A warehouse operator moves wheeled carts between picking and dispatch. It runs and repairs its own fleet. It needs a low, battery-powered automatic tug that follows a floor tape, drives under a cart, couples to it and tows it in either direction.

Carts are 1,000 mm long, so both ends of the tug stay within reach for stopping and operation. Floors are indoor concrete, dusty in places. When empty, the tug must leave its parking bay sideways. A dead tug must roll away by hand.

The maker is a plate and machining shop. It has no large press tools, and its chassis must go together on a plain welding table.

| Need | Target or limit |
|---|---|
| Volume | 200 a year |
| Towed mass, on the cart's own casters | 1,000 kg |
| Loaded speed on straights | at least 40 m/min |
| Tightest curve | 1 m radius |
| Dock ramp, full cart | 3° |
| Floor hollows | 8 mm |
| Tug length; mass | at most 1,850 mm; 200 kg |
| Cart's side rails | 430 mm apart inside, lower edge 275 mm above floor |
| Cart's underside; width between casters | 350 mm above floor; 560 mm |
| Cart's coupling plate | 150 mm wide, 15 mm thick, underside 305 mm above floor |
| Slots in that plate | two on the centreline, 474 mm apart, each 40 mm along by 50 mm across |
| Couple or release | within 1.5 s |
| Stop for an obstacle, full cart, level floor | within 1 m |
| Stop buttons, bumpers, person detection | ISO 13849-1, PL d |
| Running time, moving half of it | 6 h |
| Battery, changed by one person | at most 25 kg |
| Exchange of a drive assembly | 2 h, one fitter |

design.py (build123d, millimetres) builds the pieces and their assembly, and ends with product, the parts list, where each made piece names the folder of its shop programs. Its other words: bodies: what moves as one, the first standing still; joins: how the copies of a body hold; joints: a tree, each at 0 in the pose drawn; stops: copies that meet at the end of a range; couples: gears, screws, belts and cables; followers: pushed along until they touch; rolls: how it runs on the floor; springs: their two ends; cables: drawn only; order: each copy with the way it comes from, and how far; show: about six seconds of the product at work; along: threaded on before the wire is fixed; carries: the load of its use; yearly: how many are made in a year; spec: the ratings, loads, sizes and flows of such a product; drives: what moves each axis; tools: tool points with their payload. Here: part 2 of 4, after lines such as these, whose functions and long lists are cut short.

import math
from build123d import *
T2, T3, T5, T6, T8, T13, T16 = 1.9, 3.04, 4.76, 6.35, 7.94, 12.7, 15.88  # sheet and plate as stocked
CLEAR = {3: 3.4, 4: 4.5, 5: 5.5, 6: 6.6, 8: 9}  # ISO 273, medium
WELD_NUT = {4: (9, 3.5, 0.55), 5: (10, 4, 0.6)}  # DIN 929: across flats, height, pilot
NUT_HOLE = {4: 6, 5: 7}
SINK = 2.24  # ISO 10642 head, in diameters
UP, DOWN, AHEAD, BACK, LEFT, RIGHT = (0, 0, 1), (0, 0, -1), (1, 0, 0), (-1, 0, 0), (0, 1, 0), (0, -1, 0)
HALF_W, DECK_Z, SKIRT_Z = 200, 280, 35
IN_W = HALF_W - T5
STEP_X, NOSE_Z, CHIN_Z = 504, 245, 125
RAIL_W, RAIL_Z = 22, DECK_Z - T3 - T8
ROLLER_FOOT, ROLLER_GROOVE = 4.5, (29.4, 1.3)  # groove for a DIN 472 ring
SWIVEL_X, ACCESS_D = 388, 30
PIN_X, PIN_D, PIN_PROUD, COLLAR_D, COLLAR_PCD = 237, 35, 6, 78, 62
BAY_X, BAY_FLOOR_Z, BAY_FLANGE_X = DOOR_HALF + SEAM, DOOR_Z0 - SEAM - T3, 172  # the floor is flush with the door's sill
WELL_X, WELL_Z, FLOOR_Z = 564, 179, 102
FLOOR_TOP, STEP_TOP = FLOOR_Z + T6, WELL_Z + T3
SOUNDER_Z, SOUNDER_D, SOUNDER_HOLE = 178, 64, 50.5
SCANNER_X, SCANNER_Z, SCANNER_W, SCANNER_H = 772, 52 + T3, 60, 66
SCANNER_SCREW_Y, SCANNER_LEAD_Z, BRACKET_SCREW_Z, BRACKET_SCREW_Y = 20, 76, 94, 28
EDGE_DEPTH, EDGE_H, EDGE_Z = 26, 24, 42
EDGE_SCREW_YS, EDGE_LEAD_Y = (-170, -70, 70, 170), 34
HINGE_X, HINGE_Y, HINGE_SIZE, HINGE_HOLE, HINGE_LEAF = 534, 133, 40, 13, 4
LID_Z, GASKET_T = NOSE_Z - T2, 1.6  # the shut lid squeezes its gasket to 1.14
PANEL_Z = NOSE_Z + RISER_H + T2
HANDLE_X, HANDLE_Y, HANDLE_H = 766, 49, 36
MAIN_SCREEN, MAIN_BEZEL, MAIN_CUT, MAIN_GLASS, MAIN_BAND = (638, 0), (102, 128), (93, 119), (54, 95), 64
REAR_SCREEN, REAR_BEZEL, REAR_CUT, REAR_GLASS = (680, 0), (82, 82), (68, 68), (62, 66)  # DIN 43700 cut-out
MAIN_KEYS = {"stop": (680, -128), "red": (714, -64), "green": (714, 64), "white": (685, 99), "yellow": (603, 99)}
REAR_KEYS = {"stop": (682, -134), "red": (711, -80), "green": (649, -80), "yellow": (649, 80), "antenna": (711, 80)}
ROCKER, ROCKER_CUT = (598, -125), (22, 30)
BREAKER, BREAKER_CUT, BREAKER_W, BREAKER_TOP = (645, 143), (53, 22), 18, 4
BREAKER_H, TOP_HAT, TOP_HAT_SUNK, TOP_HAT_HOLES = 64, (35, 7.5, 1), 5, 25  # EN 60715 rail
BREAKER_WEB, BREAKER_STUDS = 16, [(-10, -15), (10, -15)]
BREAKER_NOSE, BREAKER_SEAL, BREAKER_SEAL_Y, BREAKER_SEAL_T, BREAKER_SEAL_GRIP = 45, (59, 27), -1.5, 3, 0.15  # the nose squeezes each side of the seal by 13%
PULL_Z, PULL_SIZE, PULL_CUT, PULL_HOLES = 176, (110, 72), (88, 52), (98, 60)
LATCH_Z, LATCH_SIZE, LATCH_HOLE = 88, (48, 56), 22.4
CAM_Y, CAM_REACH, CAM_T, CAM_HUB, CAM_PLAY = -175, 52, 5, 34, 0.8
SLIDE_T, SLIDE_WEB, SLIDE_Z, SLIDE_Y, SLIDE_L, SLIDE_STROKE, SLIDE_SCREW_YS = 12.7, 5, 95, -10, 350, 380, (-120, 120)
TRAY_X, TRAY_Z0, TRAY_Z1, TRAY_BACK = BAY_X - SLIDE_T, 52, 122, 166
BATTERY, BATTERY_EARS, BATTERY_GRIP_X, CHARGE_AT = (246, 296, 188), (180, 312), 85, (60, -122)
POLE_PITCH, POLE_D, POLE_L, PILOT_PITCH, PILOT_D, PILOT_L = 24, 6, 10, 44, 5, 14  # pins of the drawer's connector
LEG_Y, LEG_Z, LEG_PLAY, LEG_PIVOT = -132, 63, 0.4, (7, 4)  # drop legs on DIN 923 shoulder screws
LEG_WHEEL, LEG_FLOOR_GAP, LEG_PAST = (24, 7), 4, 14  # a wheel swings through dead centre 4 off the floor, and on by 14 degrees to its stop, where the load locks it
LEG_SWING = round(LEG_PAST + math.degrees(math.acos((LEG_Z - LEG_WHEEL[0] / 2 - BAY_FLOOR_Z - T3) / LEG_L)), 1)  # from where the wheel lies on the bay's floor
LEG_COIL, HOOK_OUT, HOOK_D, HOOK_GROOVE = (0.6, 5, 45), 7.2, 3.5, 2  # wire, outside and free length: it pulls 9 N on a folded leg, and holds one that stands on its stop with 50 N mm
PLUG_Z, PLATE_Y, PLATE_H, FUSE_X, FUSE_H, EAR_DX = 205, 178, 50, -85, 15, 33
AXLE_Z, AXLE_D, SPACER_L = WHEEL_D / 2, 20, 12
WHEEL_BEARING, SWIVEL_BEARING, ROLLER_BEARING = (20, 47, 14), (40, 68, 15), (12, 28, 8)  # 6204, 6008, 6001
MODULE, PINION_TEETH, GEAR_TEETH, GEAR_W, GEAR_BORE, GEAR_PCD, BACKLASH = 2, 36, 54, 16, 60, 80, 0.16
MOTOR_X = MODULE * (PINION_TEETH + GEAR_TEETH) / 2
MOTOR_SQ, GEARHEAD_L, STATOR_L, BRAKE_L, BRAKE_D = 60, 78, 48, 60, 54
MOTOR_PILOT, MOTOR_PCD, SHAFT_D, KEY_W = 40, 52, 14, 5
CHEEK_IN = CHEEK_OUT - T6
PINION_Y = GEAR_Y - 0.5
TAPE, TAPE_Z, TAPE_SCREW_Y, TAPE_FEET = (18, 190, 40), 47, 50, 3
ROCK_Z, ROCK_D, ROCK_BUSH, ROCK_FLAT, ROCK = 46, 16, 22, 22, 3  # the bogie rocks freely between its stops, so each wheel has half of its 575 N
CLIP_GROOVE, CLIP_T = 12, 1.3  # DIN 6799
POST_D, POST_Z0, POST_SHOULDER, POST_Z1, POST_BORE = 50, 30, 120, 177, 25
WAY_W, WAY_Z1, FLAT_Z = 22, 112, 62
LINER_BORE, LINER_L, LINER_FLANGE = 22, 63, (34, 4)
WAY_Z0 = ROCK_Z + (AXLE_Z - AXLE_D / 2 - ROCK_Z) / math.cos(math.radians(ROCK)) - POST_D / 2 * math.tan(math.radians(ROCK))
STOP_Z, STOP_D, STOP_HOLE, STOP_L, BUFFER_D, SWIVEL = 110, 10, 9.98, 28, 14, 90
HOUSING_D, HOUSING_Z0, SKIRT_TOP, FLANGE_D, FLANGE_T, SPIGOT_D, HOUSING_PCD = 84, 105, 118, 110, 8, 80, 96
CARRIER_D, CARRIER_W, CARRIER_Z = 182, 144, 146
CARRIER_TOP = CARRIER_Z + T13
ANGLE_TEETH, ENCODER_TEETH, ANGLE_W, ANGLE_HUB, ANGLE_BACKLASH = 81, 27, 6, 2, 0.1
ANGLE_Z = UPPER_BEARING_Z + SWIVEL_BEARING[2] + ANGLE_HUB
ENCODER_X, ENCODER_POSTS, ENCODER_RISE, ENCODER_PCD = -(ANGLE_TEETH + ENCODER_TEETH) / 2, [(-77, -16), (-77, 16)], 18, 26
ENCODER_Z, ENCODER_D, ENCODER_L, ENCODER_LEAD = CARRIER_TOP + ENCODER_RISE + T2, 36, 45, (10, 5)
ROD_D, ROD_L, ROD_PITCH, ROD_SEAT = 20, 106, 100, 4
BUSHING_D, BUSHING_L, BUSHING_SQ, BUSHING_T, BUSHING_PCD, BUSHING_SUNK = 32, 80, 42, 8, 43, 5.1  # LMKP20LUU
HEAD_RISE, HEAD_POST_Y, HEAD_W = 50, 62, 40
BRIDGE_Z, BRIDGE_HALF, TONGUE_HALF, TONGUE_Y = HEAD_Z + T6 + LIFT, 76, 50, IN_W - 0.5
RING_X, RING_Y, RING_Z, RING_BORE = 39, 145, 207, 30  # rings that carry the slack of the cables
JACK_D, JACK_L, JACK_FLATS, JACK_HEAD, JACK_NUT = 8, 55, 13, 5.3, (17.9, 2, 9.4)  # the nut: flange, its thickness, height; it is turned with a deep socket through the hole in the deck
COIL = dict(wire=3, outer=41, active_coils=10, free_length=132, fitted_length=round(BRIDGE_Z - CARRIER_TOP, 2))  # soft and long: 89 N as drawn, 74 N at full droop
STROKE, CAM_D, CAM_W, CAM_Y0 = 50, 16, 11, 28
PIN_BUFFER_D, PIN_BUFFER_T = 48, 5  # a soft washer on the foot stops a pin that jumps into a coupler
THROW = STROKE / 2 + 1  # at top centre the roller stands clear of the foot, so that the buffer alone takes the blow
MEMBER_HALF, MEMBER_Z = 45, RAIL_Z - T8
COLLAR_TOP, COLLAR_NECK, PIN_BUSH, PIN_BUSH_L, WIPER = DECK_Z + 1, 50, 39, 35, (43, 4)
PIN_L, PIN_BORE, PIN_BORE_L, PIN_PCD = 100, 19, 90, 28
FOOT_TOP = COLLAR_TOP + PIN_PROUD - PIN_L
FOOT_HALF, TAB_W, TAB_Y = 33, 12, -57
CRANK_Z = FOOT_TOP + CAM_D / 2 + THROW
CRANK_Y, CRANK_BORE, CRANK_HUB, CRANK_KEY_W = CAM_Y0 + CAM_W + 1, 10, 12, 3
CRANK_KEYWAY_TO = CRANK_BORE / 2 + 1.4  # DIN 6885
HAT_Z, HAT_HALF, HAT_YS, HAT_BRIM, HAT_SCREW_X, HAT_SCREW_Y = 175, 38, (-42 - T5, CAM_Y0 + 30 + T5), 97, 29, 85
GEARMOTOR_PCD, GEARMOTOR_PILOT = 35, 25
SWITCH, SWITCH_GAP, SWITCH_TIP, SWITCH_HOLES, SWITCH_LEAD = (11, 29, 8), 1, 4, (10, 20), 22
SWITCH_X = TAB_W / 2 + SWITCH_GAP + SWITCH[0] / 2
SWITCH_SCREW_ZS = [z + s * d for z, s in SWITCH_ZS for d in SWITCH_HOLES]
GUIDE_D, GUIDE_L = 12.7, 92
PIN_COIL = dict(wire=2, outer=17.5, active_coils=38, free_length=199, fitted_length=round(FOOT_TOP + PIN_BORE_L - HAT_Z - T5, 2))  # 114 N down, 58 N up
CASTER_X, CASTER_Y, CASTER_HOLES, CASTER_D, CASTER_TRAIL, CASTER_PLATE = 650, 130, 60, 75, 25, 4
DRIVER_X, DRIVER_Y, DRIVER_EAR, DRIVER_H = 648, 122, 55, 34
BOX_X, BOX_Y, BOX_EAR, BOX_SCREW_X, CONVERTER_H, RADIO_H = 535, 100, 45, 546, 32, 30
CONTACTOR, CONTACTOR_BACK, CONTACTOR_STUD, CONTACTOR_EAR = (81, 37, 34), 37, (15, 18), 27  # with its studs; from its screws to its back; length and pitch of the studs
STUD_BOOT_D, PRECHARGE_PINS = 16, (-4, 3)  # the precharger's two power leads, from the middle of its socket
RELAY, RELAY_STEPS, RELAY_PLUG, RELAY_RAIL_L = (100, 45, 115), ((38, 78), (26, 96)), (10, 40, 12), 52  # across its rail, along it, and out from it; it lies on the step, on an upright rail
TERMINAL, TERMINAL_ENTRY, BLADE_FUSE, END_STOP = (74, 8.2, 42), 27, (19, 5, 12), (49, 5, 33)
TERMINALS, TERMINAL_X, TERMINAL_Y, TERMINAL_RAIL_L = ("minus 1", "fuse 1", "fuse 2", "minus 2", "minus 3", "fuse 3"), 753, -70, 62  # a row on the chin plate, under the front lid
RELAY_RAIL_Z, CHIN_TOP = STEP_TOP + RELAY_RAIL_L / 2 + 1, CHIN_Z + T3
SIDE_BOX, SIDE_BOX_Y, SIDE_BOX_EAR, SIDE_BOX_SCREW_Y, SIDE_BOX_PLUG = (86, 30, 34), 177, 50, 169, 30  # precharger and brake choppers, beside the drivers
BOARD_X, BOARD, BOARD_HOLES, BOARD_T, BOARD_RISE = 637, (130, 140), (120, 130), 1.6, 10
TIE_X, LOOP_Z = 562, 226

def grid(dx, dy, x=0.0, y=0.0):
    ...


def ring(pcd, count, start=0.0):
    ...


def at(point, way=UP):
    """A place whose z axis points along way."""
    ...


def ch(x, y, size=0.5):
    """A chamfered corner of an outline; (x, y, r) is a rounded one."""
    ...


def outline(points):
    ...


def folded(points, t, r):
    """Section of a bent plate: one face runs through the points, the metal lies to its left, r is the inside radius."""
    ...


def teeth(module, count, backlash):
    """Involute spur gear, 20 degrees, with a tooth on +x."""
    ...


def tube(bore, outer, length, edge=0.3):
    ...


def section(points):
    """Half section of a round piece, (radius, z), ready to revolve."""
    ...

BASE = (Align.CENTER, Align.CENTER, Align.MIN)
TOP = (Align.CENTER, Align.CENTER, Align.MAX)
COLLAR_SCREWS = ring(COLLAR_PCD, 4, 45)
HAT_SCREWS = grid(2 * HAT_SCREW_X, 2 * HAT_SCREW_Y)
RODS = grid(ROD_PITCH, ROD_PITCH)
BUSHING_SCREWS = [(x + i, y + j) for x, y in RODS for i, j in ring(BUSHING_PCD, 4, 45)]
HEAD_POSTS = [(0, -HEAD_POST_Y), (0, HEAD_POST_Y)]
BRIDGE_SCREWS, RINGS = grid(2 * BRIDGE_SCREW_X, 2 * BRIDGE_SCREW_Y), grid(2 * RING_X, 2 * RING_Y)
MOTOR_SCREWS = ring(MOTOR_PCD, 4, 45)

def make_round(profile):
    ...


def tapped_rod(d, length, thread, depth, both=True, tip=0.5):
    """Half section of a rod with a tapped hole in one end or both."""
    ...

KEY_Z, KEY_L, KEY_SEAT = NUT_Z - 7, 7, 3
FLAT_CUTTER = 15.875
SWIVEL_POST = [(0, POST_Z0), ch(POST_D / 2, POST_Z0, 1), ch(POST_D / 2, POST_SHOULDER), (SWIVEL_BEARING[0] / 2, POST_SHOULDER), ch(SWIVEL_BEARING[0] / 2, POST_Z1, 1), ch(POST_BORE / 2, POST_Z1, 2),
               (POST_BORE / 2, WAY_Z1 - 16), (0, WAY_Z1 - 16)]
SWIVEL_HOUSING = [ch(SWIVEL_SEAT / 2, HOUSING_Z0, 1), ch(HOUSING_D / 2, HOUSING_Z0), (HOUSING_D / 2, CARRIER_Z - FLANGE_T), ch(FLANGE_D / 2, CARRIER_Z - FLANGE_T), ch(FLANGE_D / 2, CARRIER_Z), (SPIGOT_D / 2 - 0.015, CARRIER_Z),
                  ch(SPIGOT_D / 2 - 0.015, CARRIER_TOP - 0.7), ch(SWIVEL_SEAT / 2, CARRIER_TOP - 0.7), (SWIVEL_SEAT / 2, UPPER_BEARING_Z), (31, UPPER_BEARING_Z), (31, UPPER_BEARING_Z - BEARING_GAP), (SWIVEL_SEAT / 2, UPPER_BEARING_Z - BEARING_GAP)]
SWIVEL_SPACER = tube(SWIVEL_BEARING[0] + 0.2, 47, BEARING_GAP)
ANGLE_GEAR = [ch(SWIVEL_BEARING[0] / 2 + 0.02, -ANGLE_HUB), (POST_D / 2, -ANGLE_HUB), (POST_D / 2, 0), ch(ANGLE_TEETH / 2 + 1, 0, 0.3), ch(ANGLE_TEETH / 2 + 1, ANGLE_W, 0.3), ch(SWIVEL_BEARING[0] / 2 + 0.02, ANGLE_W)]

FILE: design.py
ANGLE_KEYWAY_TO = SWIVEL_BEARING[0] / 2 + 2.3
ENCODER_SHAFT, ENCODER_HUB_D, ENCODER_HUB_L = 6, 16, 8
ENCODER_GEAR = [ch(ENCODER_SHAFT / 2, 0, 0.3), ch(ENCODER_TEETH / 2 + 1, 0, 0.3), ch(ENCODER_TEETH / 2 + 1, ANGLE_W, 0.3), (ENCODER_HUB_D / 2, ANGLE_W), ch(ENCODER_HUB_D / 2, ANGLE_W + ENCODER_HUB_L), ch(ENCODER_SHAFT / 2, ANGLE_W + ENCODER_HUB_L, 0.3)]
GUIDE_ROD = tapped_rod(ROD_D - 0.02, ROD_L, 8, 18, both=False, tip=1)
POST_LINER = [ch(LINER_BORE / 2, -LINER_L, 0.5), ch(POST_BORE / 2 + 0.04, -LINER_L, 0.5), (POST_BORE / 2 + 0.04, 0), ch(LINER_FLANGE[0] / 2, 0, 0.3), ch(LINER_FLANGE[0] / 2, LINER_FLANGE[1]), (LINER_BORE / 2, LINER_FLANGE[1], 4)]


def make_swivel_post():
    with BuildPart() as post:
        revolve(section(SWIVEL_POST), Axis.Z)
        with BuildSketch(Plane.XZ):
            with Locations((0, (WAY_Z0 + WAY_Z1) / 2)):
                SlotOverall(WAY_Z1 - WAY_Z0, WAY_W, rotation=90)  # way for axle and cables; its floor stops the rocking
            with Locations(*[(s * (ROCK_FLAT + FLAT_CUTTER / 2), (FLAT_Z + POST_Z0) / 2 - 5) for s in (-1, 1)]):
                SlotCenterToCenter(FLAT_Z - POST_Z0 + 10, FLAT_CUTTER, rotation=90)
        extrude(amount=POST_D, both=True, mode=Mode.SUBTRACT)
        with BuildSketch(Plane.XZ.offset(KEY_SEAT - SWIVEL_BEARING[0] / 2)):
            with Locations((0, KEY_Z + KEY_L / 2)):
                SlotCenterToCenter(KEY_L, KEY_W, rotation=90)
        extrude(amount=-2 * KEY_SEAT, mode=Mode.SUBTRACT)
        with Locations(at((0, 0, ROCK_Z), AHEAD)):
            Hole(ROCK_BUSH / 2)
        with Locations(at((0, 0, STOP_Z), AHEAD)):
            Cylinder(STOP_HOLE / 2, POST_D, align=BASE, mode=Mode.SUBTRACT)
    return post.part


def make_post_liner():
    """It keeps the cables off the steel, and leads them out over a rounded mouth."""
    return make_round(POST_LINER)


def make_swivel_housing():
    with BuildPart() as housing:
        revolve(section(SWIVEL_HOUSING), Axis.Z)
        with Locations((-BUFFER_D / 2, 0, SKIRT_TOP)):
            Box(HOUSING_D, 2 * HOUSING_D, 20, align=(Align.MIN, Align.CENTER, Align.MAX), mode=Mode.SUBTRACT)  # the ends of the skirt stop the swivel
        with PolarLocations(HOUSING_PCD / 2, 4):
            Hole(CLEAR[6] / 2, CARRIER_TOP)
    return housing.part


def make_swivel_spacer():
    return make_round(SWIVEL_SPACER)


def make_angle_gear():
    with BuildPart() as gear:
        revolve(section(ANGLE_GEAR), Axis.Z)
        extrude(teeth(1, ANGLE_TEETH, ANGLE_BACKLASH), ANGLE_W, both=True, mode=Mode.INTERSECT)
        Box(ANGLE_KEYWAY_TO, KEY_W, 4 * ANGLE_W, align=(Align.MIN, Align.CENTER, Align.CENTER), mode=Mode.SUBTRACT)
    return gear.part


def make_encoder_gear():
    with BuildPart() as gear:
        revolve(section(ENCODER_GEAR), Axis.Z)
        extrude(teeth(1, ENCODER_TEETH, ANGLE_BACKLASH), ANGLE_W + ENCODER_HUB_L, dir=UP, mode=Mode.INTERSECT)
        with Locations(at((0, 0, ANGLE_W + ENCODER_HUB_L / 2), AHEAD)):
            Cylinder(3 / 2, ENCODER_HUB_D, align=BASE, mode=Mode.SUBTRACT)
    return gear.part


def make_encoder_plate():
    with BuildPart() as plate:
        with BuildSketch():
            with Locations((-6, 0)):
                RectangleRounded(48, 46, 6)
            Circle(8, mode=Mode.SUBTRACT)
            with GridLocations(0, ENCODER_PCD, 1, 2):
                Circle(CLEAR[3] / 2, mode=Mode.SUBTRACT)
            with Locations(*[(x - ENCODER_X, y) for x, y in ENCODER_POSTS]):
                Circle(CLEAR[4] / 2, mode=Mode.SUBTRACT)
        extrude(amount=T2)
    return plate.part


def make_carrier():
    with BuildPart() as carrier:
        with BuildSketch():
            Circle(CARRIER_D / 2)
            Rectangle(2 * CARRIER_D, CARRIER_W, mode=Mode.INTERSECT)
            Circle(SPIGOT_D / 2, mode=Mode.SUBTRACT)
            with Locations(*ring(HOUSING_PCD, 4), *HEAD_POSTS):
                Circle(6 / 2, mode=Mode.SUBTRACT)
            with Locations(*ENCODER_POSTS):
                Circle(4 / 2, mode=Mode.SUBTRACT)
        extrude(amount=T13)
        with Locations(*[(x, y, T13) for x, y in RODS]):
            Hole(ROD_D / 2, ROD_SEAT)
        with Locations(*[at((x, y, 0), DOWN) for x, y in RODS]):
            CounterSinkHole(CLEAR[8] / 2, SINK * 8 / 2, counter_sink_angle=90)
    return carrier.part


def make_guide_rod():
    return make_round(GUIDE_ROD)


def make_bridge():
    """The ball bushings have play in it, and are screwed tight once they run on the rods."""
    half = [(BRIDGE_HALF, BRIDGE_HALF, 4), (TONGUE_HALF, BRIDGE_HALF + 20, 20), ch(TONGUE_HALF, TONGUE_Y, 2)]
    half = [(p[0], -p[1], *p[2:]) for p in half[::-1]] + half
    with BuildPart() as bridge:
        with BuildSketch():
            add(outline(half + [(-p[0], -p[1], *p[2:]) for p in half]))
            with Locations((ENCODER_X - ENCODER_D / 2, 0)):
                RectangleRounded(2 * ENCODER_D + 6, ENCODER_D + 6, 12, mode=Mode.SUBTRACT)  # the encoder rises into this notch
            with GridLocations(0, 2 * 130, 1, 2):
                RectangleRounded(44, 66, 16, mode=Mode.SUBTRACT)
            for points, d in ((RODS, BUSHING_D + 0.4), (BUSHING_SCREWS + RINGS, 5), (BRIDGE_SCREWS, CLEAR[6]), ([(0, 0)], CLEAR[JACK_D] + 0.5)):
                with Locations(*points):
                    Circle(d / 2, mode=Mode.SUBTRACT)
        extrude(amount=T8)
    return bridge.part


def make_head_plate():
    """It meets the bridge at full lift. The jack screw is tight in it and points up, away from the cables; the nut on it meets the bridge at full droop, and run down, draws the wheels up."""
    half = [(12, -HEAD_POST_Y - 12, 10), (HEAD_W / 2, 0, 60), (12, HEAD_POST_Y + 12, 10)]
    with BuildPart() as plate:
        with BuildSketch():
            add(outline(half + [(-x, -y, r) for x, y, r in half]))
            Circle(JACK_D / 2, mode=Mode.SUBTRACT)
        extrude(amount=T6)
        with Locations(*[(x, y, T6) for x, y in HEAD_POSTS]):
            CounterSinkHole(CLEAR[6] / 2, SINK * 6 / 2, counter_sink_angle=90)
    return plate.part


def make_coil(wire, outer, fitted_length, **_):
    with BuildPart() as coil:
        Cylinder(outer / 2, fitted_length, align=BASE)
        Hole(outer / 2 - wire)
    return coil.part


def make_suspension_spring():
    return make_coil(**COIL)


# ================================================================ tow pin unit
COLLAR_T, COLLAR_L = COLLAR_TOP - RAIL_Z, COLLAR_TOP - FOOT_TOP - STROKE - PIN_BUFFER_T
COLLAR_BORE_D, COLLAR_BORE_L = 11, 6.5
PIN_COLLAR = [ch(PIN_BUSH / 2, -COLLAR_L), ch(COLLAR_NECK / 2, -COLLAR_L, 1), (COLLAR_NECK / 2, -COLLAR_T), ch(COLLAR_D / 2, -COLLAR_T), ch(COLLAR_D / 2, 0), ch(WIPER[0] / 2, 0, 0.3), (WIPER[0] / 2, -WIPER[1]), (PIN_BUSH / 2, -WIPER[1])]
PIN_RUN = PIN_D - 0.06
TOW_PIN = [(0, PIN_BORE_L), (PIN_BORE / 2, PIN_BORE_L), ch(PIN_BORE / 2, 0), ch(PIN_RUN / 2, 0), ch(PIN_RUN / 2, PIN_L, 2), (0, PIN_L)]
PIN_SCREWS = ring(PIN_PCD, 3, 90)
SPRING_GUIDE = tapped_rod(GUIDE_D, GUIDE_L, 5, 12, both=False, tip=3)


def make_pin_collar():
    with BuildPart() as collar:
        revolve(section(PIN_COLLAR), Axis.Z)
        with Locations(*COLLAR_SCREWS):
            CounterBoreHole(CLEAR[6] / 2, COLLAR_BORE_D / 2, COLLAR_BORE_L, COLLAR_T)
    return collar.part


def make_tow_pin():
    with BuildPart() as pin:
        revolve(section(TOW_PIN), Axis.Z)
        with Locations(*PIN_SCREWS):
            Hole(3 / 2, 9)
    return pin.part


def make_pin_foot():
    with BuildPart() as foot:
        with BuildSketch():
            half = [(TAB_W / 2, TAB_Y, 2), (TAB_W / 2, -24, 4), (22, -24, 6), (FOOT_HALF, CAM_Y0 - 12, 6), (FOOT_HALF, CAM_Y0 + CAM_W, 3)]
            add(outline(half + [(-x, y, r) for x, y, r in half[::-1]]))
            Circle(PIN_BORE / 2, mode=Mode.SUBTRACT)
        extrude(amount=T6)
        with Locations(*[at((x, y, 0), DOWN) for x, y in PIN_SCREWS]):
            CounterSinkHole(CLEAR[3] / 2, SINK * 3 / 2, counter_sink_angle=90)
    return foot.part


def make_pin_bracket():
    (y0, y1), top = HAT_YS, MEMBER_Z - T5
    with BuildPart() as bracket:
        extrude(Plane.YZ * folded([(-HAT_BRIM, top), (y0, top), (y0, HAT_Z), (y1, HAT_Z), (y1, top), (HAT_BRIM, top)], T5, 5), HAT_HALF, both=True)
        with Locations((0, y0 + 16, HAT_Z)):
            Box(TAB_W + 0.6, HAT_BRIM, MEMBER_Z - HAT_Z, align=(Align.CENTER, Align.MAX, Align.MIN), mode=Mode.SUBTRACT)  # guides the foot's tab
        with Locations(*[(x, y, MEMBER_Z) for x, y in HAT_SCREWS]):
            Hole(CLEAR[6] / 2, T5)
        with Locations(at((0, y1, CRANK_Z), LEFT)):
            Hole(GEARMOTOR_PILOT / 2 + 0.1, T5)
            with PolarLocations(GEARMOTOR_PCD / 2, 4):
                Hole(CLEAR[4] / 2, T5)
        with Locations(*[at((SWITCH_X, y0, z), RIGHT) for z in SWITCH_SCREW_ZS]):
            Hole(3 / 2, T5)
        with Locations(at((0, 0, HAT_Z), DOWN)):
            CounterSinkHole(CLEAR[5] / 2, SINK * 5 / 2, T5, counter_sink_angle=90)
    return bracket.part


def make_crank(keyway=True):
    """The throw points to +y."""
    with BuildPart() as crank:
        with BuildSketch():
            with Locations((0, THROW / 2 - 2)):
                RectangleRounded(2 * CRANK_HUB, THROW + 2 * CRANK_HUB - 4, 8)
            Circle(CRANK_BORE / 2, mode=Mode.SUBTRACT)
            if keyway:
                Rectangle(CRANK_KEYWAY_TO, CRANK_KEY_W, align=(Align.MIN, Align.CENTER), mode=Mode.SUBTRACT)
            with Locations((0, THROW)):
                Circle(6 / 2, mode=Mode.SUBTRACT)
        extrude(amount=T13)
        with Locations(at((0, 0, T13 / 2), RIGHT)):
            Cylinder(5 / 2, CRANK_HUB, align=BASE, mode=Mode.SUBTRACT)
    return crank.part


def make_spring_guide():
    return make_round(SPRING_GUIDE)


def make_pin_spring():
    return make_coil(**PIN_COIL)


def make_control_board():
    with BuildPart() as board:
        with BuildSketch():
            Rectangle(*BOARD)
            with Locations(*grid(*BOARD_HOLES)):
                Circle(3.2 / 2, mode=Mode.SUBTRACT)
        extrude(amount=BOARD_T)
    return board.part


# ================================================================ standard parts
KEY_AF = {"ISO4762": {3: 2.5, 4: 3, 5: 4, 6: 5, 8: 6}, "ISO7380": {3: 2, 4: 2.5, 5: 3, 6: 4, 8: 5}, "ISO10642": {3: 2, 4: 2.5, 5: 3, 6: 4, 8: 5}, "ISO4026": {3: 1.5, 5: 2.5}}
CAP_HEAD, BUTTON_HEAD = {3: 5.5, 4: 7, 5: 8.5, 6: 10, 8: 13}, {3: 5.7, 4: 7.6, 5: 9.5, 6: 10.5, 8: 14}


def make_screw(standard, d, length):
    r = d / 2
    if standard == "ISO4762":
        head, top = [(r, 0), (CAP_HEAD[d] / 2, 0), ch(CAP_HEAD[d] / 2, d, d / 10)], d
    elif standard == "ISO7380":
        rim, top = BUTTON_HEAD[d] / 2, 0.55 * d
        head = [(r, 0), (rim, 0), (rim, 0.15 * top), (0.78 * rim, 0.65 * top), (0.45 * rim, top)]
    elif standard == "ISO10642":
        head, top = [(r, r - SINK * r), (SINK * r, 0)], 0
    else:
        head, top = [(r, 0)], 0
    with BuildPart() as screw:
        revolve(section([(0, -length), ch(r, -length, min(0.12 * d, 0.6)), *head, (0, top)]), Axis.Z)
        with BuildSketch(Plane.XY.offset(top)):
            RegularPolygon(KEY_AF[standard][d] / 2, 6, major_radius=False)
        extrude(amount=-0.42 * d, mode=Mode.SUBTRACT)
    return screw.part


def make_ring(bore, outer, length):
    with BuildPart() as piece:
        Cylinder(outer / 2, length, align=BASE)
        Hole(bore / 2)
    return piece.part


def make_nut(d, flats, height):
    with BuildPart() as nut:
        with BuildSketch():
            RegularPolygon(flats / 2, 6, major_radius=False)
            Circle(d / 2, mode=Mode.SUBTRACT)
        extrude(amount=height)
    return nut.part


def make_jack_screw():
    """ISO 4017, threaded up to its head."""
    with BuildPart() as screw:
        with BuildSketch():
            RegularPolygon(JACK_FLATS / 2, 6, major_radius=False)
        extrude(amount=JACK_HEAD)
        revolve(section([(0, 0), (JACK_FLATS / 2 + 1.1, 0), ch(JACK_FLATS / 2 + 1.1, JACK_HEAD, 1.1), (0, JACK_HEAD)]), Axis.Z, mode=Mode.INTERSECT)
        revolve(section([(0, -JACK_L), ch(JACK_D / 2, -JACK_L, 0.6), (JACK_D / 2, 0), (0, 0)]), Axis.Z)
    return screw.part


def make_jack_nut():
    flange, rim, height = JACK_NUT
    with BuildPart() as nut:
        Cylinder(flange / 2, rim, align=BASE)
        with BuildSketch():
            RegularPolygon(JACK_FLATS / 2, 6, major_radius=False)
        extrude(amount=height - rim)
        Cylinder(JACK_FLATS / 2 - 0.5, height, align=BASE)
        Hole(JACK_D / 2)
    return nut.part


def make_bearing(bore, outer, width, share=0.32):
    """Inner and outer ring."""
    split = bore + share * (outer - bore)
    return make_round(tube(bore, split, width)), make_round(tube(split + 0.6, outer, width))


def make_locknut():
    with BuildPart() as nut:
        revolve(section([(20, 0), ch(29, 0, 3), ch(29, 9), (20, 9)]), Axis.Z)
        with PolarLocations(29, 4):
            Box(5, 6, 30, mode=Mode.SUBTRACT)
    return nut.part


def make_clip():
    with BuildPart() as clip:
        with BuildSketch():
            Circle(23 / 2)
            Circle(CLIP_GROOVE / 2, mode=Mode.SUBTRACT)
            Rectangle(12, 10.2, align=(Align.MIN, Align.CENTER), mode=Mode.SUBTRACT)
        extrude(amount=CLIP_T)
    return clip.part


def make_circlip():
    with BuildPart() as clip:
        with BuildSketch():
            Circle(ROLLER_GROOVE[0] / 2)
            Circle(ROLLER_GROOVE[0] / 2 - 2.9, mode=Mode.SUBTRACT)
            Rectangle(ROLLER_GROOVE[0], 7, align=(Align.MIN, Align.CENTER), mode=Mode.SUBTRACT)
        extrude(amount=1.2)
    return clip.part


def make_weld_nut(d):
    flats, height, pilot = WELD_NUT[d]
    with BuildPart() as nut:
        with BuildSketch():
            RegularPolygon(flats / 2, 6, major_radius=False, rotation=30)
        extrude(amount=height)
        Cylinder(NUT_HOLE[d] / 2 - 0.1, pilot, align=TOP)
        Hole(d / 2)
    return nut.part


def make_cable_clip():
    drop = LID_Z - LOOP_Z
    with BuildPart() as clip:
        Box(14, 14, 2, align=TOP)
        Box(4, 4, drop, align=TOP)
        with Locations(at((0, 0, -drop), AHEAD)):
            Cylinder(4.4, 4)
            Hole(3.2)
    return clip.part


def make_cable_ring():
    drop = BRIDGE_Z - RING_Z
    with BuildPart() as eye:
        Cylinder(5 / 2, 7, align=BASE)
        Cylinder(5, drop, align=TOP)
        with Locations(at((0, 0, -drop), AHEAD)):
            Cylinder(RING_BORE / 2 + 3, 6)
            Hole(RING_BORE / 2)
    return eye.part


def make_ball_bushing():
    """The underside of its flange is z = 0."""
    with BuildPart() as bushing:
        with BuildSketch():
            RectangleRounded(BUSHING_SQ, BUSHING_SQ, 5)
        extrude(amount=BUSHING_T)
        with Locations((0, 0, 2 * BUSHING_T)):
            Cylinder(BUSHING_D / 2, BUSHING_L, align=TOP)
        Hole(ROD_D / 2 + 0.01)
        with Locations(*[(x, y, BUSHING_T) for x, y in ring(BUSHING_PCD, 4, 45)]):
            CounterBoreHole(CLEAR[5] / 2, 9 / 2, BUSHING_SUNK)
    return bushing.part


def make_shoulder_screw():
    """The face of its shoulder is z = 0."""
    d, length = LEG_PIVOT
    with BuildPart() as screw:
        revolve(section([(0, -7), ch(2.5, -7), (2.5, 0), (d / 2, 0), (d / 2, length), (5.5, length), ch(5.5, length + 2.7), (0, length + 2.7)]), Axis.Z)
        with Locations((0, 0, length + 2.7)):
            Box(1.2, 12, 1.3, align=TOP, mode=Mode.SUBTRACT)
    return screw.part


def make_leg_stud():
    """Stud and inner ring of a leg's wheel; the leg's face is z = 0."""
    with BuildPart() as stud:
        revolve(section([(0, -3), ch(2.5, -3, 0.3), (2.5, 0), (5, 0), (5, 2.5), (6, 2.5), (6, 5.5), (5, 5.5), (5, LEG_WHEEL[1] + LEG_PLAY), (0, LEG_WHEEL[1] + LEG_PLAY)]), Axis.Z)
        with BuildSketch(Plane.XY.offset(LEG_WHEEL[1] + LEG_PLAY)):
            RegularPolygon(2, 6, major_radius=False)
        extrude(amount=-3, mode=Mode.SUBTRACT)
    return stud.part


def make_leg_wheel():
    r, top = LEG_WHEEL[0] / 2, LEG_WHEEL[1] + LEG_PLAY
    return make_round([(5.05, LEG_PLAY), (r, LEG_PLAY, 2), (r, top, 2), (5.05, top), (5.05, 5.55), (6.05, 5.55), (6.05, 2.45), (5.05, 2.45)])


def make_spring_anchor(groove_z):
    """A post with a groove for a spring's eye; the face under its hexagon is z = 0."""
    r, half = HOOK_D / 2, LEG_COIL[0]
    with BuildPart() as anchor:
        revolve(section([(0, -3), ch(3 / 2, -3, 0.3), (3 / 2, 0), (r, 0), (r, groove_z - half), (HOOK_GROOVE / 2, groove_z - half), (HOOK_GROOVE / 2, groove_z + half), (r, groove_z + half), ch(r, groove_z + 2), (0, groove_z + 2)]), Axis.Z)
        with BuildSketch():
            RegularPolygon(5 / 2, 6, major_radius=False)
        extrude(amount=2.5)
    return anchor.part


def make_leg_spring(length):
    """Along x, between the middles of its two anchors; each eye lies in the far side of its groove."""
    wire, outer, _ = LEG_COIL
    eye = outer / 2 - wire - HOOK_GROOVE / 2
    coil = eye + outer / 4
    with BuildPart() as spring:
        with Locations(at((coil, 0, 0), AHEAD)):
            Cylinder(outer / 2, length - 2 * coil, align=BASE)
            Hole(outer / 2 - wire)
        with BuildSketch():
            with Locations((eye, 0), (length - eye, 0)):
                Circle(outer / 2)
                Circle(outer / 2 - wire, mode=Mode.SUBTRACT)
        extrude(amount=wire / 2, both=True)
    return spring.part


def make_block(length, width, height):
    with BuildPart() as block:
        Box(length, width, height, align=BASE)
    return block.part


def make_grommet(length, width, wall):
    with BuildPart() as grommet:
        for z, more, height in ((-2, 5, 2), (0, 0, wall), (wall, 5, 2)):
            with BuildSketch(Plane.XY.offset(z)):
                for grow, mode in ((more, Mode.ADD), (-3, Mode.SUBTRACT)):
                    if length > width:
                        SlotOverall(length + grow, width + grow, mode=mode)
                    else:
                        Circle((width + grow) / 2, mode=mode)
            extrude(amount=height)
    return grommet.part


def make_spacer_stud():
    with BuildPart() as spacer:
        with BuildSketch():
            RegularPolygon(5.5 / 2, 6, major_radius=False)
        extrude(amount=BOARD_RISE)
        Cylinder(3 / 2, 6, align=TOP)
        with Locations((0, 0, BOARD_RISE)):
            Hole(3 / 2, 7)
    return spacer.part


# ================================================================ bought units
MOTOR_PLUG = (-MOTOR_SQ / 2 + 1, -18, -GEARHEAD_L - STATOR_L - 8)
SHAFT_STEP, SHAFT_END = PINION_Y - CHEEK_IN, PINION_Y + GEAR_W - CHEEK_IN - 0.3


def make_gearmotor():
    """From the flange down: two-stage planetary gearhead with its adapter, motor, and the cover over brake and encoder with its socket."""
    with BuildPart() as case:
        Cylinder(MOTOR_SQ / 2, GEARHEAD_L, align=TOP)
        for z, length, corner in ((20 - GEARHEAD_L, 20, 5), (-GEARHEAD_L, STATOR_L, 12)):
            with BuildSketch(Plane.XY.offset(z)):
                RectangleRounded(MOTOR_SQ, MOTOR_SQ, corner)
            extrude(amount=-length)
        Cylinder(BRAKE_D / 2, GEARHEAD_L + STATOR_L + BRAKE_L, align=TOP)
        with Locations(MOTOR_PLUG):
            Box(18, 16, 16, align=(Align.MIN, Align.CENTER, Align.CENTER))
        Cylinder(MOTOR_PILOT / 2 - 0.02, 3, align=BASE)
        Hole(10.05, 20)
        with Locations(*MOTOR_SCREWS):
            Hole(5 / 2, 12)
    return case.part


def make_gearmotor_shaft():
    with BuildPart() as shaft:
        revolve(section([(0, -20), (10, -20), (10, SHAFT_STEP), (SHAFT_D / 2 - 0.005, SHAFT_STEP), ch(SHAFT_D / 2 - 0.005, SHAFT_END), (2.5, SHAFT_END), (2.5, SHAFT_END - 14), (0, SHAFT_END - 14)]), Axis.Z)
        with Locations((SHAFT_D / 2 - 3, 0, SHAFT_STEP + 1)):
            Box(KEY_W, KEY_W - 0.02, GEAR_W - 3, align=(Align.MIN, Align.CENTER, Align.MIN))
    return shaft.part


PIN_GEAR_L, PIN_MOTOR_L, PIN_SHAFT_L = 52, 125, HAT_YS[1] - CRANK_Y - 0.5


def make_pin_motor():
    with BuildPart() as case:
        Cylinder(21, PIN_GEAR_L, align=TOP)
        Cylinder(19, PIN_MOTOR_L, align=TOP)
        Cylinder(GEARMOTOR_PILOT / 2, 2, align=BASE)
        with Locations((19, 0, 10 - PIN_MOTOR_L)):
            Box(10, 12, 12)
        Hole(CRANK_BORE / 2 + 0.05, 12)
        with PolarLocations(GEARMOTOR_PCD / 2, 4):
            Hole(4 / 2, 8)
    return case.part


def make_pin_motor_shaft():
    with BuildPart() as shaft:
        with Locations((0, 0, -12)):
            Cylinder(CRANK_BORE / 2 - 0.01, 12 + PIN_SHAFT_L, align=BASE)
        with Locations((CRANK_KEYWAY_TO - 0.2, 0, PIN_SHAFT_L)):
            Box(CRANK_KEY_W, CRANK_KEY_W - 0.02, 12, align=(Align.MAX, Align.CENTER, Align.MAX))
    return shaft.part


def make_flatted_shaft(d, below, above, flat_from, flat=0.5):
    with BuildPart() as shaft:
        with Locations((0, 0, -below)):
            Cylinder(d / 2 - 0.01, below + above, align=BASE)
        with Locations((d / 2 - flat, 0, flat_from)):
            Box(d, d, above, align=(Align.MIN, Align.CENTER, Align.MIN), mode=Mode.SUBTRACT)
    return shaft.part


def make_encoder():
    with BuildPart() as case:
        Cylinder(ENCODER_D / 2, ENCODER_L, align=TOP)
        with Locations((0, -ENCODER_LEAD[0], -ENCODER_L)):
            Cylinder(4, ENCODER_LEAD[1], align=TOP)  # gland
        Cylinder(7.9, T2, align=BASE)
        Hole(ENCODER_SHAFT / 2 + 0.05, 10)
        with GridLocations(0, ENCODER_PCD, 1, 2):
            Hole(3 / 2, 6)
    return case.part


def make_wiper():
    """As moulded: its lip is 0.4 a side under the pin, its rim 0.2 a side over the seat."""
    rim, lip = WIPER[0] / 2 + 0.2, PIN_RUN / 2 - 0.4
    return make_round([(lip + 1.5, 0), (rim, 0), (rim, WIPER[1]), (lip, WIPER[1]), (lip, WIPER[1] - 0.5)])


def make_cam_stud():
    """Cam follower: the stud with its flange; the roller's middle lies on -z."""
    return make_round([(0, -CAM_W - 1), (5.5, -CAM_W - 1), (5.5, -CAM_W + 0.4), (4, -CAM_W + 0.4), (4, -1.4), (5.5, -1.4), (5.5, 0), (3, 0), (3, 15), (0, 15)])


def make_cam_roller():
    return make_round([(5.6, 0), (CAM_D / 2, 0), (CAM_D / 2, CAM_W), (5.6, CAM_W), (5.6, CAM_W - 0.5), (4.05, CAM_W - 0.5), (4.05, 1.5), (5.6, 1.5)])

def make_limit_switch():
    """It senses sideways, at y = 0, toward the foot's tab."""
    with BuildPart() as switch:
        with Locations((0, -SWITCH_TIP, 0)):
            Box(*SWITCH, align=(Align.CENTER, Align.MIN, Align.MIN))
        with Locations(*[(0, y) for y in SWITCH_HOLES]):
            Hole(CLEAR[3] / 2)
    return switch.part


def make_tape_sensor():
    with BuildPart() as sensor:
        with Locations((TAPE_FEET, 0, 0)):
            Box(*TAPE, align=(Align.MIN, Align.CENTER, Align.CENTER))
        chamfer(sensor.edges().filter_by(Axis.Y), 1.5)
        with Locations(*[at((0, s * TAPE_SCREW_Y, 0), AHEAD) for s in (-1, 1)]):
            Cylinder(7, TAPE_FEET, align=BASE)
            Hole(CLEAR[4] / 2)
        with Locations((TAPE_FEET + TAPE[0] / 2, 56, TAPE[2] / 2)):
            Cylinder(6, 8, align=BASE)  # M12 socket
    return sensor.part


def make_caster_plate():
    with BuildPart() as plate:
        with BuildSketch():
            RectangleRounded(CASTER_HOLES + 18, CASTER_HOLES + 18, 8)
            with Locations(*grid(CASTER_HOLES, CASTER_HOLES)):
                Circle(CLEAR[6] / 2, mode=Mode.SUBTRACT)
        extrude(amount=-CASTER_PLATE)
        Cylinder(27, 11, align=TOP)
        Cylinder(7, 17, align=TOP)
        with Locations((0, 0, -17)):
            Cylinder(11, 2, align=TOP)
    return plate.part


def make_caster_fork():
    drop = FLOOR_Z - CASTER_D / 2
    with BuildPart() as fork:
        with Locations((0, 0, -11)):
            Cylinder(28, 5.9, align=TOP)
        Hole(7.05)
        for y in (-17, 20):
            extrude(Plane.XZ.offset(-y) * outline([(-19, -14), (-19, -26, 10), (CASTER_TRAIL - 6, -drop - 11, 9), (CASTER_TRAIL + 14, -drop - 6, 9), (19, -14)]), 3, dir=RIGHT)
        with Locations(at((CASTER_TRAIL, 0, -drop), LEFT)):
            Cylinder(5, 44)
    return fork.part


def make_caster_wheel():
    return make_round([(5.05, -16.8), (11, -16.8), (11, -11), (27, -11), (27, -15), (CASTER_D / 2, -15, 4), (CASTER_D / 2, 15, 4), (27, 15), (27, 11), (11, 11), (11, 16.8), (5.05, 16.8)])


def make_hinge_leaf(moving):
    """About the hinge's pin, which lies along y; the moving leaf lies on +x."""
    side, middle = (1 if moving else -1), 14
    with BuildPart() as leaf:
        with BuildSketch(Plane.XY.offset(-HINGE_LEAF)):
            with Locations((side * HINGE_SIZE / 4, 0)):
                RectangleRounded(HINGE_SIZE / 2, HINGE_SIZE, 2)
            Rectangle(2 * HINGE_LEAF + 0.6, HINGE_SIZE, mode=Mode.SUBTRACT)
        extrude(amount=HINGE_LEAF)
        for y, length in [(0, middle - 0.2)] if moving else [(s * (HINGE_SIZE + middle) / 4, (HINGE_SIZE - middle) / 2) for s in (-1, 1)]:
            with Locations((0, y, 0)):
                Cylinder(HINGE_LEAF - 0.3, length, rotation=(90, 0, 0))
                with Locations((side * 3.5, 0, 0)):
                    Box(5, length, HINGE_LEAF - 0.5, align=TOP)
        Cylinder(2.05 if moving else 2, HINGE_SIZE, rotation=(90, 0, 0), mode=Mode.SUBTRACT if moving else Mode.ADD)
        with Locations(*[(side * HINGE_HOLE, s * HINGE_HOLE, 0) for s in (-1, 1)]):
            CounterSinkHole(CLEAR[4] / 2, SINK * 4 / 2, counter_sink_angle=90)
    return leaf.part


def make_handle():
    with BuildPart() as handle:
        with BuildSketch(Plane.YZ):
            add(folded([(HANDLE_Y + 3, 0), (HANDLE_Y - 14, 0), (HANDLE_Y - 24, HANDLE_H - 5), (24 - HANDLE_Y, HANDLE_H - 5), (14 - HANDLE_Y, 0), (-HANDLE_Y - 3, 0)][::-1], 4, 4))
        extrude(amount=6, both=True)
        with Locations((0, 0, HANDLE_H - 5)):
            Cylinder(5, 44, rotation=(90, 0, 0))
        with GridLocations(0, 2 * HANDLE_Y, 1, 2):
            Cylinder(10, 4, align=BASE)
        with Locations(*[(0, s * HANDLE_Y, 4) for s in (-1, 1)]):
            CounterSinkHole(CLEAR[5] / 2, SINK * 5 / 2, counter_sink_angle=90)
    return handle.part


SCREEN_DEPTH, CLAMP_IN, CLAMP_T = 32, 7, 2


def make_screen(bezel, cut, glass, band=0):
    with BuildPart() as screen:
        with BuildSketch():
            RectangleRounded(*bezel, 3)
        extrude(amount=6)
        chamfer(screen.edges().group_by(Axis.Z)[-1], 1)
        with BuildSketch():
            RectangleRounded(cut[0] - 1, cut[1] - 1, 2)
        extrude(amount=-SCREEN_DEPTH)
        with Locations((0, 0, 6)):
            Box(*glass, 2, align=TOP, mode=Mode.SUBTRACT)
            if band:
                Box(band, bezel[1], 0.6, align=TOP, mode=Mode.SUBTRACT)  # the glass lies in a sunk band that runs right across the bezel
        with Locations((0, 0, -SCREEN_DEPTH)):
            Box(12, 24, 5, align=TOP)  # socket
            with GridLocations(0, cut[1] - 1 - 2 * CLAMP_IN, 1, 2):
                Hole(3 / 2, 7)
    return screen.part


def make_screen_clamp():
    """Screwed to the back of a screen, it bears on the underside of the panel."""
    with BuildPart() as clamp:
        extrude(Plane.YZ * folded([(2, -T2), (2, -SCREEN_DEPTH), (-CLAMP_IN - 5, -SCREEN_DEPTH)], CLAMP_T, 1), 14, both=True)
        with Locations((0, -CLAMP_IN, -SCREEN_DEPTH)):
            Hole(CLEAR[3] / 2, CLAMP_T)
    return clamp.part


KEY_L22 = 42  # depth of a 22 mm device behind its panel face


def make_key_body():
    return make_round([(0, -KEY_L22), (9, -KEY_L22), (9, -20), (11, -20), (11, 0), (15, 0), (15, 6, 1.5), (12.1, 6), (12.1, 2), (0, 2)])


def make_key_cap():
    return make_round([(0, 0), (12, 0), (12, 5, 1.5), (0, 5)])


def make_stop_head():
    return make_round([(0, 0), (12, 0), (12, 8), (20, 8), (20, 18, 4), (7, 20), (6, 19), (0, 19)])


ANTENNA_L = 20


def make_antenna():
    return make_round([(0, -ANTENNA_L), (11, -ANTENNA_L), (11, 0), (15, 0), (15, 5, 3), (0, 5)])


def make_rocker():
    with BuildPart() as rocker:
        Box(ROCKER_CUT[0] + 3, ROCKER_CUT[1] + 4, 2, align=BASE)
        with BuildSketch():
            RectangleRounded(ROCKER_CUT[0] - 0.4, ROCKER_CUT[1] - 0.4, 1)
        extrude(amount=-24)
        extrude(Plane.YZ * outline([(-12, 2), (12, 2), (12, 7), (0, 4), (-12, 3)]), 9, both=True)
        barb = ROCKER_CUT[1] / 2 + 0.5
        extrude(Plane.YZ * outline([(-barb, -T2), (1 - barb, -9), (barb - 1, -9), (barb, -T2)]), 4, both=True)
    return rocker.part


def rail_seat(width):
    """The room for a top-hat rail in the back of a device: the rail runs along y, and its face is z = 0."""
    with BuildPart() as seat:
        Box(TOP_HAT[0], width, TOP_HAT[2], align=TOP)
        Box(TOP_HAT[0] - 4, width, TOP_HAT_SUNK, align=TOP)
    return seat.part


def make_breaker():
    """DIN 43880 outline; the face of its nose is z = 0."""
    seat = rail_seat(BREAKER_W)
    with BuildPart() as breaker:
        Box(BREAKER_NOSE, BREAKER_W, 20, align=TOP)
        with Locations((0, 0, -16)):
            Box(80, BREAKER_W, BREAKER_H - 16, align=TOP)
        with Locations((0, 0, TOP_HAT_SUNK - BREAKER_H)):
            add(seat, mode=Mode.SUBTRACT)
    return breaker.part


def make_top_hat_rail(length, holes=()):
    half = [(TOP_HAT[0] / 2, 0), (12.5, 0), (12.5, TOP_HAT[2] - TOP_HAT[1])]
    with BuildPart() as rail:
        extrude(Plane.XZ * folded(half + [(-x, z) for x, z in half[::-1]], TOP_HAT[2], 0.8), length / 2, both=True)
        for place in holes:
            with Locations(place):
                Hole(CLEAR[4] / 2)
    return rail.part


def make_rail_device(across, width, depth, steps=(), blocks=()):
    """A case that snaps on a top-hat rail. Its shoulders step in to each (x, z); blocks (x, z, size) stand on it."""
    half = [(across / 2, -TOP_HAT_SUNK)]
    for x, z in steps:
        half += [(half[-1][0], z), (x, z)]
    half.append(ch(half[-1][0], depth - TOP_HAT_SUNK, 1))
    seat = rail_seat(width)
    with BuildPart() as device:
        extrude(Plane.XZ * outline(half + [(-p[0], *p[1:]) for p in half[::-1]]), width / 2, both=True)
        add(seat, mode=Mode.SUBTRACT)
        for x, z, size in blocks:
            with Locations((x, 0, z)):
                Box(*size, align=BASE)
    return device.part


def make_safety_relay():
    """Two keyed terminal plugs stand on each shoulder, and are wired from the front."""
    return make_rail_device(*RELAY, RELAY_STEPS, [(s * (x + RELAY_PLUG[0] / 2 + 1), z, RELAY_PLUG) for x, z in RELAY_STEPS for s in (-1, 1)])


def make_fuse_terminal():
    return make_rail_device(*TERMINAL, blocks=[(0, TERMINAL[2] - TOP_HAT_SUNK, BLADE_FUSE)])


def make_breaker_lever():
    with BuildPart() as lever:
        extrude(Plane.XZ * outline([(4, 0), (18, 0), (19, 7, 1), (13, 8, 1)]), 6, both=True)
    return lever.part


def make_sounder_ring():
    return make_round([(0, -26), (22, -26), (22, -14), (25, -14), (25, 0), (SOUNDER_D / 2, 0), (SOUNDER_D / 2, 5, 3), (23, 5), (23, 1), (0, 1)])


def make_sounder_grille():
    with BuildPart() as grille:
        revolve(section([(0, 0), (22.9, 0), (22.9, 2), (12, 4), (0, 4)]), Axis.Z)
        with PolarLocations(8, 6):
            Hole(1.2)
        with PolarLocations(16, 12):
            Hole(1.2)
    return grille.part


def make_scanner():
    with BuildPart() as scanner:
        with BuildSketch():
            RectangleRounded(SCANNER_W, SCANNER_W + 6, 14)
        extrude(amount=30)
        revolve(section([(0, 30), (28, 30), (25, SCANNER_H, 3), (0, SCANNER_H)]), Axis.Z)
        with Locations(at((-SCANNER_W / 2, 0, SCANNER_LEAD_Z - SCANNER_Z), BACK)):
            Cylinder(5, 3, align=BASE)
        with GridLocations(0, 2 * SCANNER_SCREW_Y, 1, 2):
            Hole(4 / 2, 8)
    return scanner.part


def make_safety_edge():
    """EPDM contact profile on its aluminium rail, with end caps."""
    with BuildPart() as edge:
        for y, half, grow in ((0, HALF_W - 1, 0), (HALF_W - 10, 10, 1.5), (10 - HALF_W, 10, 1.5)):
            h = EDGE_H / 2 + grow
            extrude(Plane.XZ.offset(-y) * outline([(0, -h), (EDGE_DEPTH + grow, -h, 9), (EDGE_DEPTH + grow, h, 9), (0, h)]), half, both=True)
        with Locations(*[at((0, y, -1), AHEAD) for y in EDGE_SCREW_YS]):
            Hole(4 / 2, 8)
    return edge.part


def make_pull():
    """Recessed pull with its bail folded down; the door's face is z = 0."""
    with BuildPart() as pull:
        with BuildSketch():
            RectangleRounded(*PULL_SIZE, 4)
        extrude(amount=2.6)
        with BuildSketch():
            RectangleRounded(PULL_CUT[0] - 1, PULL_CUT[1] - 1, 4)
        extrude(amount=-14)
        with BuildSketch(Plane.XY.offset(-12.5)):
            RectangleRounded(PULL_CUT[0] - 4, PULL_CUT[1] - 4, 3)
        extrude(amount=16, mode=Mode.SUBTRACT)
        extrude(Plane.XY.offset(-7) * folded([(-38, 24), (-38, -12), (38, -12), (38, 24)], 7, 4), 7, dir=UP)
        with Locations(*[(x, y, 2.6) for x, y in grid(*PULL_HOLES)]):
            CounterSinkHole(CLEAR[4] / 2, SINK * 4 / 2, 3, counter_sink_angle=90)
    return pull.part


LATCH_L = CAM_Y + HALF_W - CAM_T / 2


def make_latch_body():
    with BuildPart() as body:
        with BuildSketch():
            RectangleRounded(*LATCH_SIZE, 4)
        extrude(amount=4)
        chamfer(body.edges().group_by(Axis.Z)[-1], 1)
        Cylinder(11, LATCH_L - 0.1, align=TOP)
        Hole(6.05)
        with Locations((0, 0, 4)):
            Hole(15, 2.5)
    return body.part


def make_latch_rotor():
    with BuildPart() as rotor:
        revolve(section([(0, -LATCH_L), (6, -LATCH_L), (6, 1.6), (14.8, 1.6), (14.8, 4), (0, 4)]), Axis.Z)
        with Locations((0, 0, 4)):
            Box(6, 27, 5, align=BASE)
        with Locations((0, 0, -LATCH_L)):
            Cylinder(4, CAM_T + 2, align=TOP)
    return rotor.part


def make_latch_cam():
    with BuildPart() as cam:
        with BuildSketch():
            half = [(9, -CAM_REACH, 7), (CAM_HUB / 2, -10, 6), (CAM_HUB / 2, 12, 8)]
            add(outline(half + [(-x, y, r) for x, y, r in half[::-1]]))
            Circle(4, mode=Mode.SUBTRACT)
        extrude(amount=-CAM_T)
    return cam.part


def make_slide_outer():
    """The face on the bulkhead is x = 0; it runs along y."""
    with BuildPart() as rail:
        Box(11, SLIDE_L + 4, 45, align=(Align.MAX, Align.CENTER, Align.CENTER))
        with Locations((-SLIDE_WEB, -2, 0)):
            Box(4.2, SLIDE_L + 4, 40, align=(Align.MAX, Align.CENTER, Align.CENTER), mode=Mode.SUBTRACT)
            Box(8, SLIDE_L + 4, 28.4, align=(Align.MAX, Align.CENTER, Align.CENTER), mode=Mode.SUBTRACT)
        with Locations(*[at((0, y - SLIDE_Y, 0), AHEAD) for y in SLIDE_SCREW_YS]):
            Hole(4 / 2, SLIDE_WEB)
    return rail.part


def make_slide_inner():
    with BuildPart() as rail:
        with Locations((-SLIDE_WEB - 0.1, 0, 0)):
            Box(4, SLIDE_L, 39.8, align=(Align.MAX, Align.CENTER, Align.CENTER))
            Box(SLIDE_T - SLIDE_WEB - 0.1, SLIDE_L, 28, align=(Align.MAX, Align.CENTER, Align.CENTER))
        with Locations(*[at((0, y - SLIDE_Y, 0), AHEAD) for y in SLIDE_SCREW_YS]):
            Hole(4 / 2)
    return rail.part


def make_battery():
    plug_z = PLUG_Z - TRAY_Z0 - T3
    with BuildPart() as battery:
        Box(*BATTERY, align=BASE)
        fillet(battery.edges().filter_by(Axis.Z), 6)
        with GridLocations(BATTERY_EARS[0], 0, 2, 1):
            Box(30, BATTERY_EARS[1] + 16, 4, align=BASE)
        with Locations(*grid(*BATTERY_EARS)):
            Hole(CLEAR[5] / 2, 4)
        with Locations(at((0, BATTERY[1] / 2, plug_z), LEFT)):
            Box(56, 24, 12, align=BASE)  # blind-mating plug; its live sleeves lie deep in their shroud
        with Locations(at((0, BATTERY[1] / 2 + 12, plug_z), LEFT)):
            for pitch, d, depth in ((POLE_PITCH, POLE_D + 0.06, POLE_L + 1), (PILOT_PITCH, PILOT_D + 0.2, PILOT_L + 1)):
                with GridLocations(pitch, 0, 2, 1):
                    CounterSinkHole(d / 2, d / 2 + 1, depth, counter_sink_angle=90)
        with Locations((*CHARGE_AT, BATTERY[2])):
            Box(38, 18, 20, align=TOP, mode=Mode.SUBTRACT)  # shrouded charging socket, which lies open to the top once the drawer is 90 out
            Box(3, 18, 20, align=TOP)
        with Locations(*[(s * BATTERY_GRIP_X, 0, BATTERY[2]) for s in (-1, 1)]):
            Box(50, 120, 14, align=TOP, mode=Mode.SUBTRACT)  # two handles, folded into their dishes
            with Locations((0, 0, -6)):
                Cylinder(5, 120, rotation=(90, 0, 0))
    return battery.part


def make_eared_box(length, width, height, ear, ear_y=0.0, sockets=(), screw=4):
    """A case with an ear at each end of x, 4 thick; sockets (x, y, z) stand out of it."""
    with BuildPart() as box:
        Box(length, width, height, align=BASE)
        chamfer(box.edges().group_by(Axis.Z)[-1], 1.5)
        with Locations((0, ear_y, 0)):
            Box(2 * ear + 10, min(width - 2 * abs(ear_y), 30), 4, align=BASE)
            with GridLocations(2 * ear, 0, 2, 1):
                Hole(CLEAR[screw] / 2)
        for place in sockets:
            with Locations(place):
                Box(12, 12, 12)
    return box.part


SOCKET = (54, 28, PLATE_Y - BATTERY[1] / 2 - 12.5)
TERMINAL_Z = 9


def make_socket_contact():
    """A pin for one sleeve of the battery's plug, with its terminal; it is dead while the drawer is out."""
    with BuildPart() as contact:
        revolve(section([(0, SOCKET[2] - 13), (4.5, SOCKET[2] - 13), (4.5, SOCKET[2]), (POLE_D / 2, SOCKET[2]), (POLE_D / 2, SOCKET[2] + POLE_L, 2), (0, SOCKET[2] + POLE_L)]), Axis.Z)
        with Locations((0, 0, TERMINAL_Z)):
            Box(6, SOCKET[1] / 2, 6, align=(Align.CENTER, Align.MIN, Align.CENTER))
    return contact.part


def make_battery_socket():
    case, room = make_eared_box(*SOCKET, EAR_DX), make_socket_contact()
    pilot = make_round([(0, 0), (PILOT_D / 2, 0), ch(PILOT_D / 2, SOCKET[2] + PILOT_L, 1.8), (0, SOCKET[2] + PILOT_L)])
    with BuildPart() as socket:
        add(case)
        with GridLocations(POLE_PITCH, 0, 2, 1):
            add(room, mode=Mode.SUBTRACT)
        with GridLocations(PILOT_PITCH, 0, 2, 1):
            add(pilot)  # the guide pins meet the plug first
    return socket.part


DRIVER_PLUGS = {"motor": (-36, -18), "power": (-36, 18), "bus": (36, -18), "power out": (36, 18)}  # from the middle of the driver on +y
BOX_W, BOX_PLUG_PITCH, BOX_PLUG_Z = 46, 18, 20
BOX_PLUGS = {"Converter": {"in": 0, "rear board": 1, "front board": 2, "switch": 3}, "Radio": {"board": 0, "antenna": 3}}  # the place of each socket in its row, counted outward from the middle of the body
COIL_PLUG = (22, CONTACTOR[1] / 2 + 6, {"coil": 24, "precharger": 12})  # the face of the contactor's socket, and the height of each lead


def box_plug(box, name):
    return (BOX_PLUGS[box][name] - 1.5) * BOX_PLUG_PITCH, BOX_PLUG_Z


def make_step_box(box, height):
    return make_eared_box(76, BOX_W, height, BOX_EAR, BOX_X - BOX_SCREW_X, [(x, -BOX_W / 2, z) for x, z in (box_plug(box, name) for name in BOX_PLUGS[box])], screw=3)


def make_contactor():
    """It lies on its foot, about the middle of its screws: coil and contact chamber, two M6 studs in their boots, and at the side the mirror contact with the coil's socket."""
    (length, width, height), (stud_l, stud_pitch) = CONTACTOR, CONTACTOR_STUD
    with BuildPart() as contactor:
        with Locations((-CONTACTOR_BACK, 0, 0)):
            Box(length - stud_l, width, height, align=(Align.MIN, Align.CENTER, Align.MIN))
        chamfer(contactor.edges().filter_by(Axis.X).group_by(Axis.Z)[-1], 3)
        with Locations(*[at((length - CONTACTOR_BACK, s * stud_pitch / 2, height / 2), AHEAD) for s in (-1, 1)]):
            Cylinder(STUD_BOOT_D / 2, stud_l, align=TOP)
        with Locations((COIL_PLUG[0], COIL_PLUG[1], height / 2)):
            Box(14, 12, 24, align=(Align.MAX, Align.CENTER, Align.CENTER))
        Box(16, 2 * CONTACTOR_EAR + 12, 4, align=BASE)
        with GridLocations(0, 2 * CONTACTOR_EAR, 1, 2):
            Hole(CLEAR[4] / 2)
    return contactor.part


def make_side_box():
    """Drawn as it stands on +y."""
    return make_eared_box(*SIDE_BOX, SIDE_BOX_EAR, SIDE_BOX_SCREW_Y - SIDE_BOX_Y, [(SIDE_BOX_PLUG, 0, SIDE_BOX[2])])


# ================================================================ places
ENDS = [Rot(0, 0, 180), Location()]  # front, rear
FRONT, REAR = ENDS
UNITS = [e * Pos(SWIVEL_X, 0, 0) for e in ENDS]
SIDES = [u * Rot(0, 0, a) for u in UNITS for a in (0, 180)]
HITCHES = [e * Pos(PIN_X, 0, 0) for e in ENDS]
CASTERS = [Pos(i * CASTER_X, j * CASTER_Y, FLOOR_Z) for i in (-1, 1) for j in (-1, 1)]
WALL = at((0, -IN_W, 0), RIGHT)
DOOR_FACE = at((0, -HALF_W, 0), RIGHT)
SLIDES = [Pos(0, SLIDE_Y, SLIDE_Z) * Rot(0, a, 0) * Pos(BAY_X, 0, 0) for a in (180, 0)]
WHEEL, MOTOR = at((0, 0, AXLE_Z), LEFT), at((MOTOR_X, CHEEK_IN, AXLE_Z), LEFT)
MOTOR_SHAFT = MOTOR * Rot(0, 0, 180 / PINION_TEETH)
ENCODER_MESH = Pos(ENCODER_X, 0, ANGLE_Z) * Rot(0, 0, 180 + 90 / ENCODER_TEETH)
CRANK = at((0, CRANK_Y, CRANK_Z), LEFT)
KEYS = [(e, name, p) for e, keys in zip(ENDS, (MAIN_KEYS, REAR_KEYS)) for name, p in keys.items()]
SCREENS = [FRONT * Pos(*MAIN_SCREEN, PANEL_Z), REAR * Pos(*REAR_SCREEN, PANEL_Z)]
CLAMPS = [f * Rot(0, 0, a) * Pos(0, (cut[1] - 1) / 2, 0) for f, cut in zip(SCREENS, (MAIN_CUT, REAR_CUT)) for a in (0, 180)]
BREAKER_AT, BRACKET_AT = FRONT * Pos(*BREAKER, PANEL_Z - BREAKER_TOP), FRONT * Pos(BREAKER[0], BREAKER[1] - BREAKER_WEB, PANEL_Z - T2)
BOXES = [e * Pos(BOX_X, BOX_Y, STEP_TOP) * Rot(0, 0, 90) for e in ENDS]
CONTACTOR_AT = Pos(BOX_SCREW_X, -BOX_Y, STEP_TOP)
RELAY_RAIL, TERMINAL_RAIL = at((STEP_X + TOP_HAT[1], -BOX_Y, RELAY_RAIL_Z), AHEAD), Pos(TERMINAL_X, TERMINAL_Y, CHIN_TOP + TOP_HAT[1]) * Rot(0, 0, -90)
RELAY_AT = RELAY_RAIL * Pos(0, STEP_TOP + RELAY[1] / 2 - RELAY_RAIL_Z, 0)
TERMINALS_AT = {name: TERMINAL_RAIL * Pos(0, (k + 0.5 - len(TERMINALS) / 2) * TERMINAL[1], 0) for k, name in enumerate(TERMINALS)}
END_STOPS = [*(FRONT * TERMINAL_RAIL * Pos(0, s * (len(TERMINALS) * TERMINAL[1] + END_STOP[1]) / 2, 0) for s in (-1, 1)), RELAY_AT * Pos(0, (RELAY[1] + END_STOP[1]) / 2, 0)]
CHOPPERS, PRECHARGER = [[e * Pos(DRIVER_X, 0, FLOOR_TOP) * Rot(0, 0, a) * Pos(0, SIDE_BOX_Y, 0) for e, a in places] for places in ([(FRONT, 0), (REAR, 180)], [(FRONT, 180)])]
LEGS = [at((s * (TRAY_X + LEG_PLAY + T3 / 2) - T3 / 2, LEG_Y, LEG_Z), AHEAD) * Rot(0, 0, -LEG_SWING) for s in (-1, 1)]
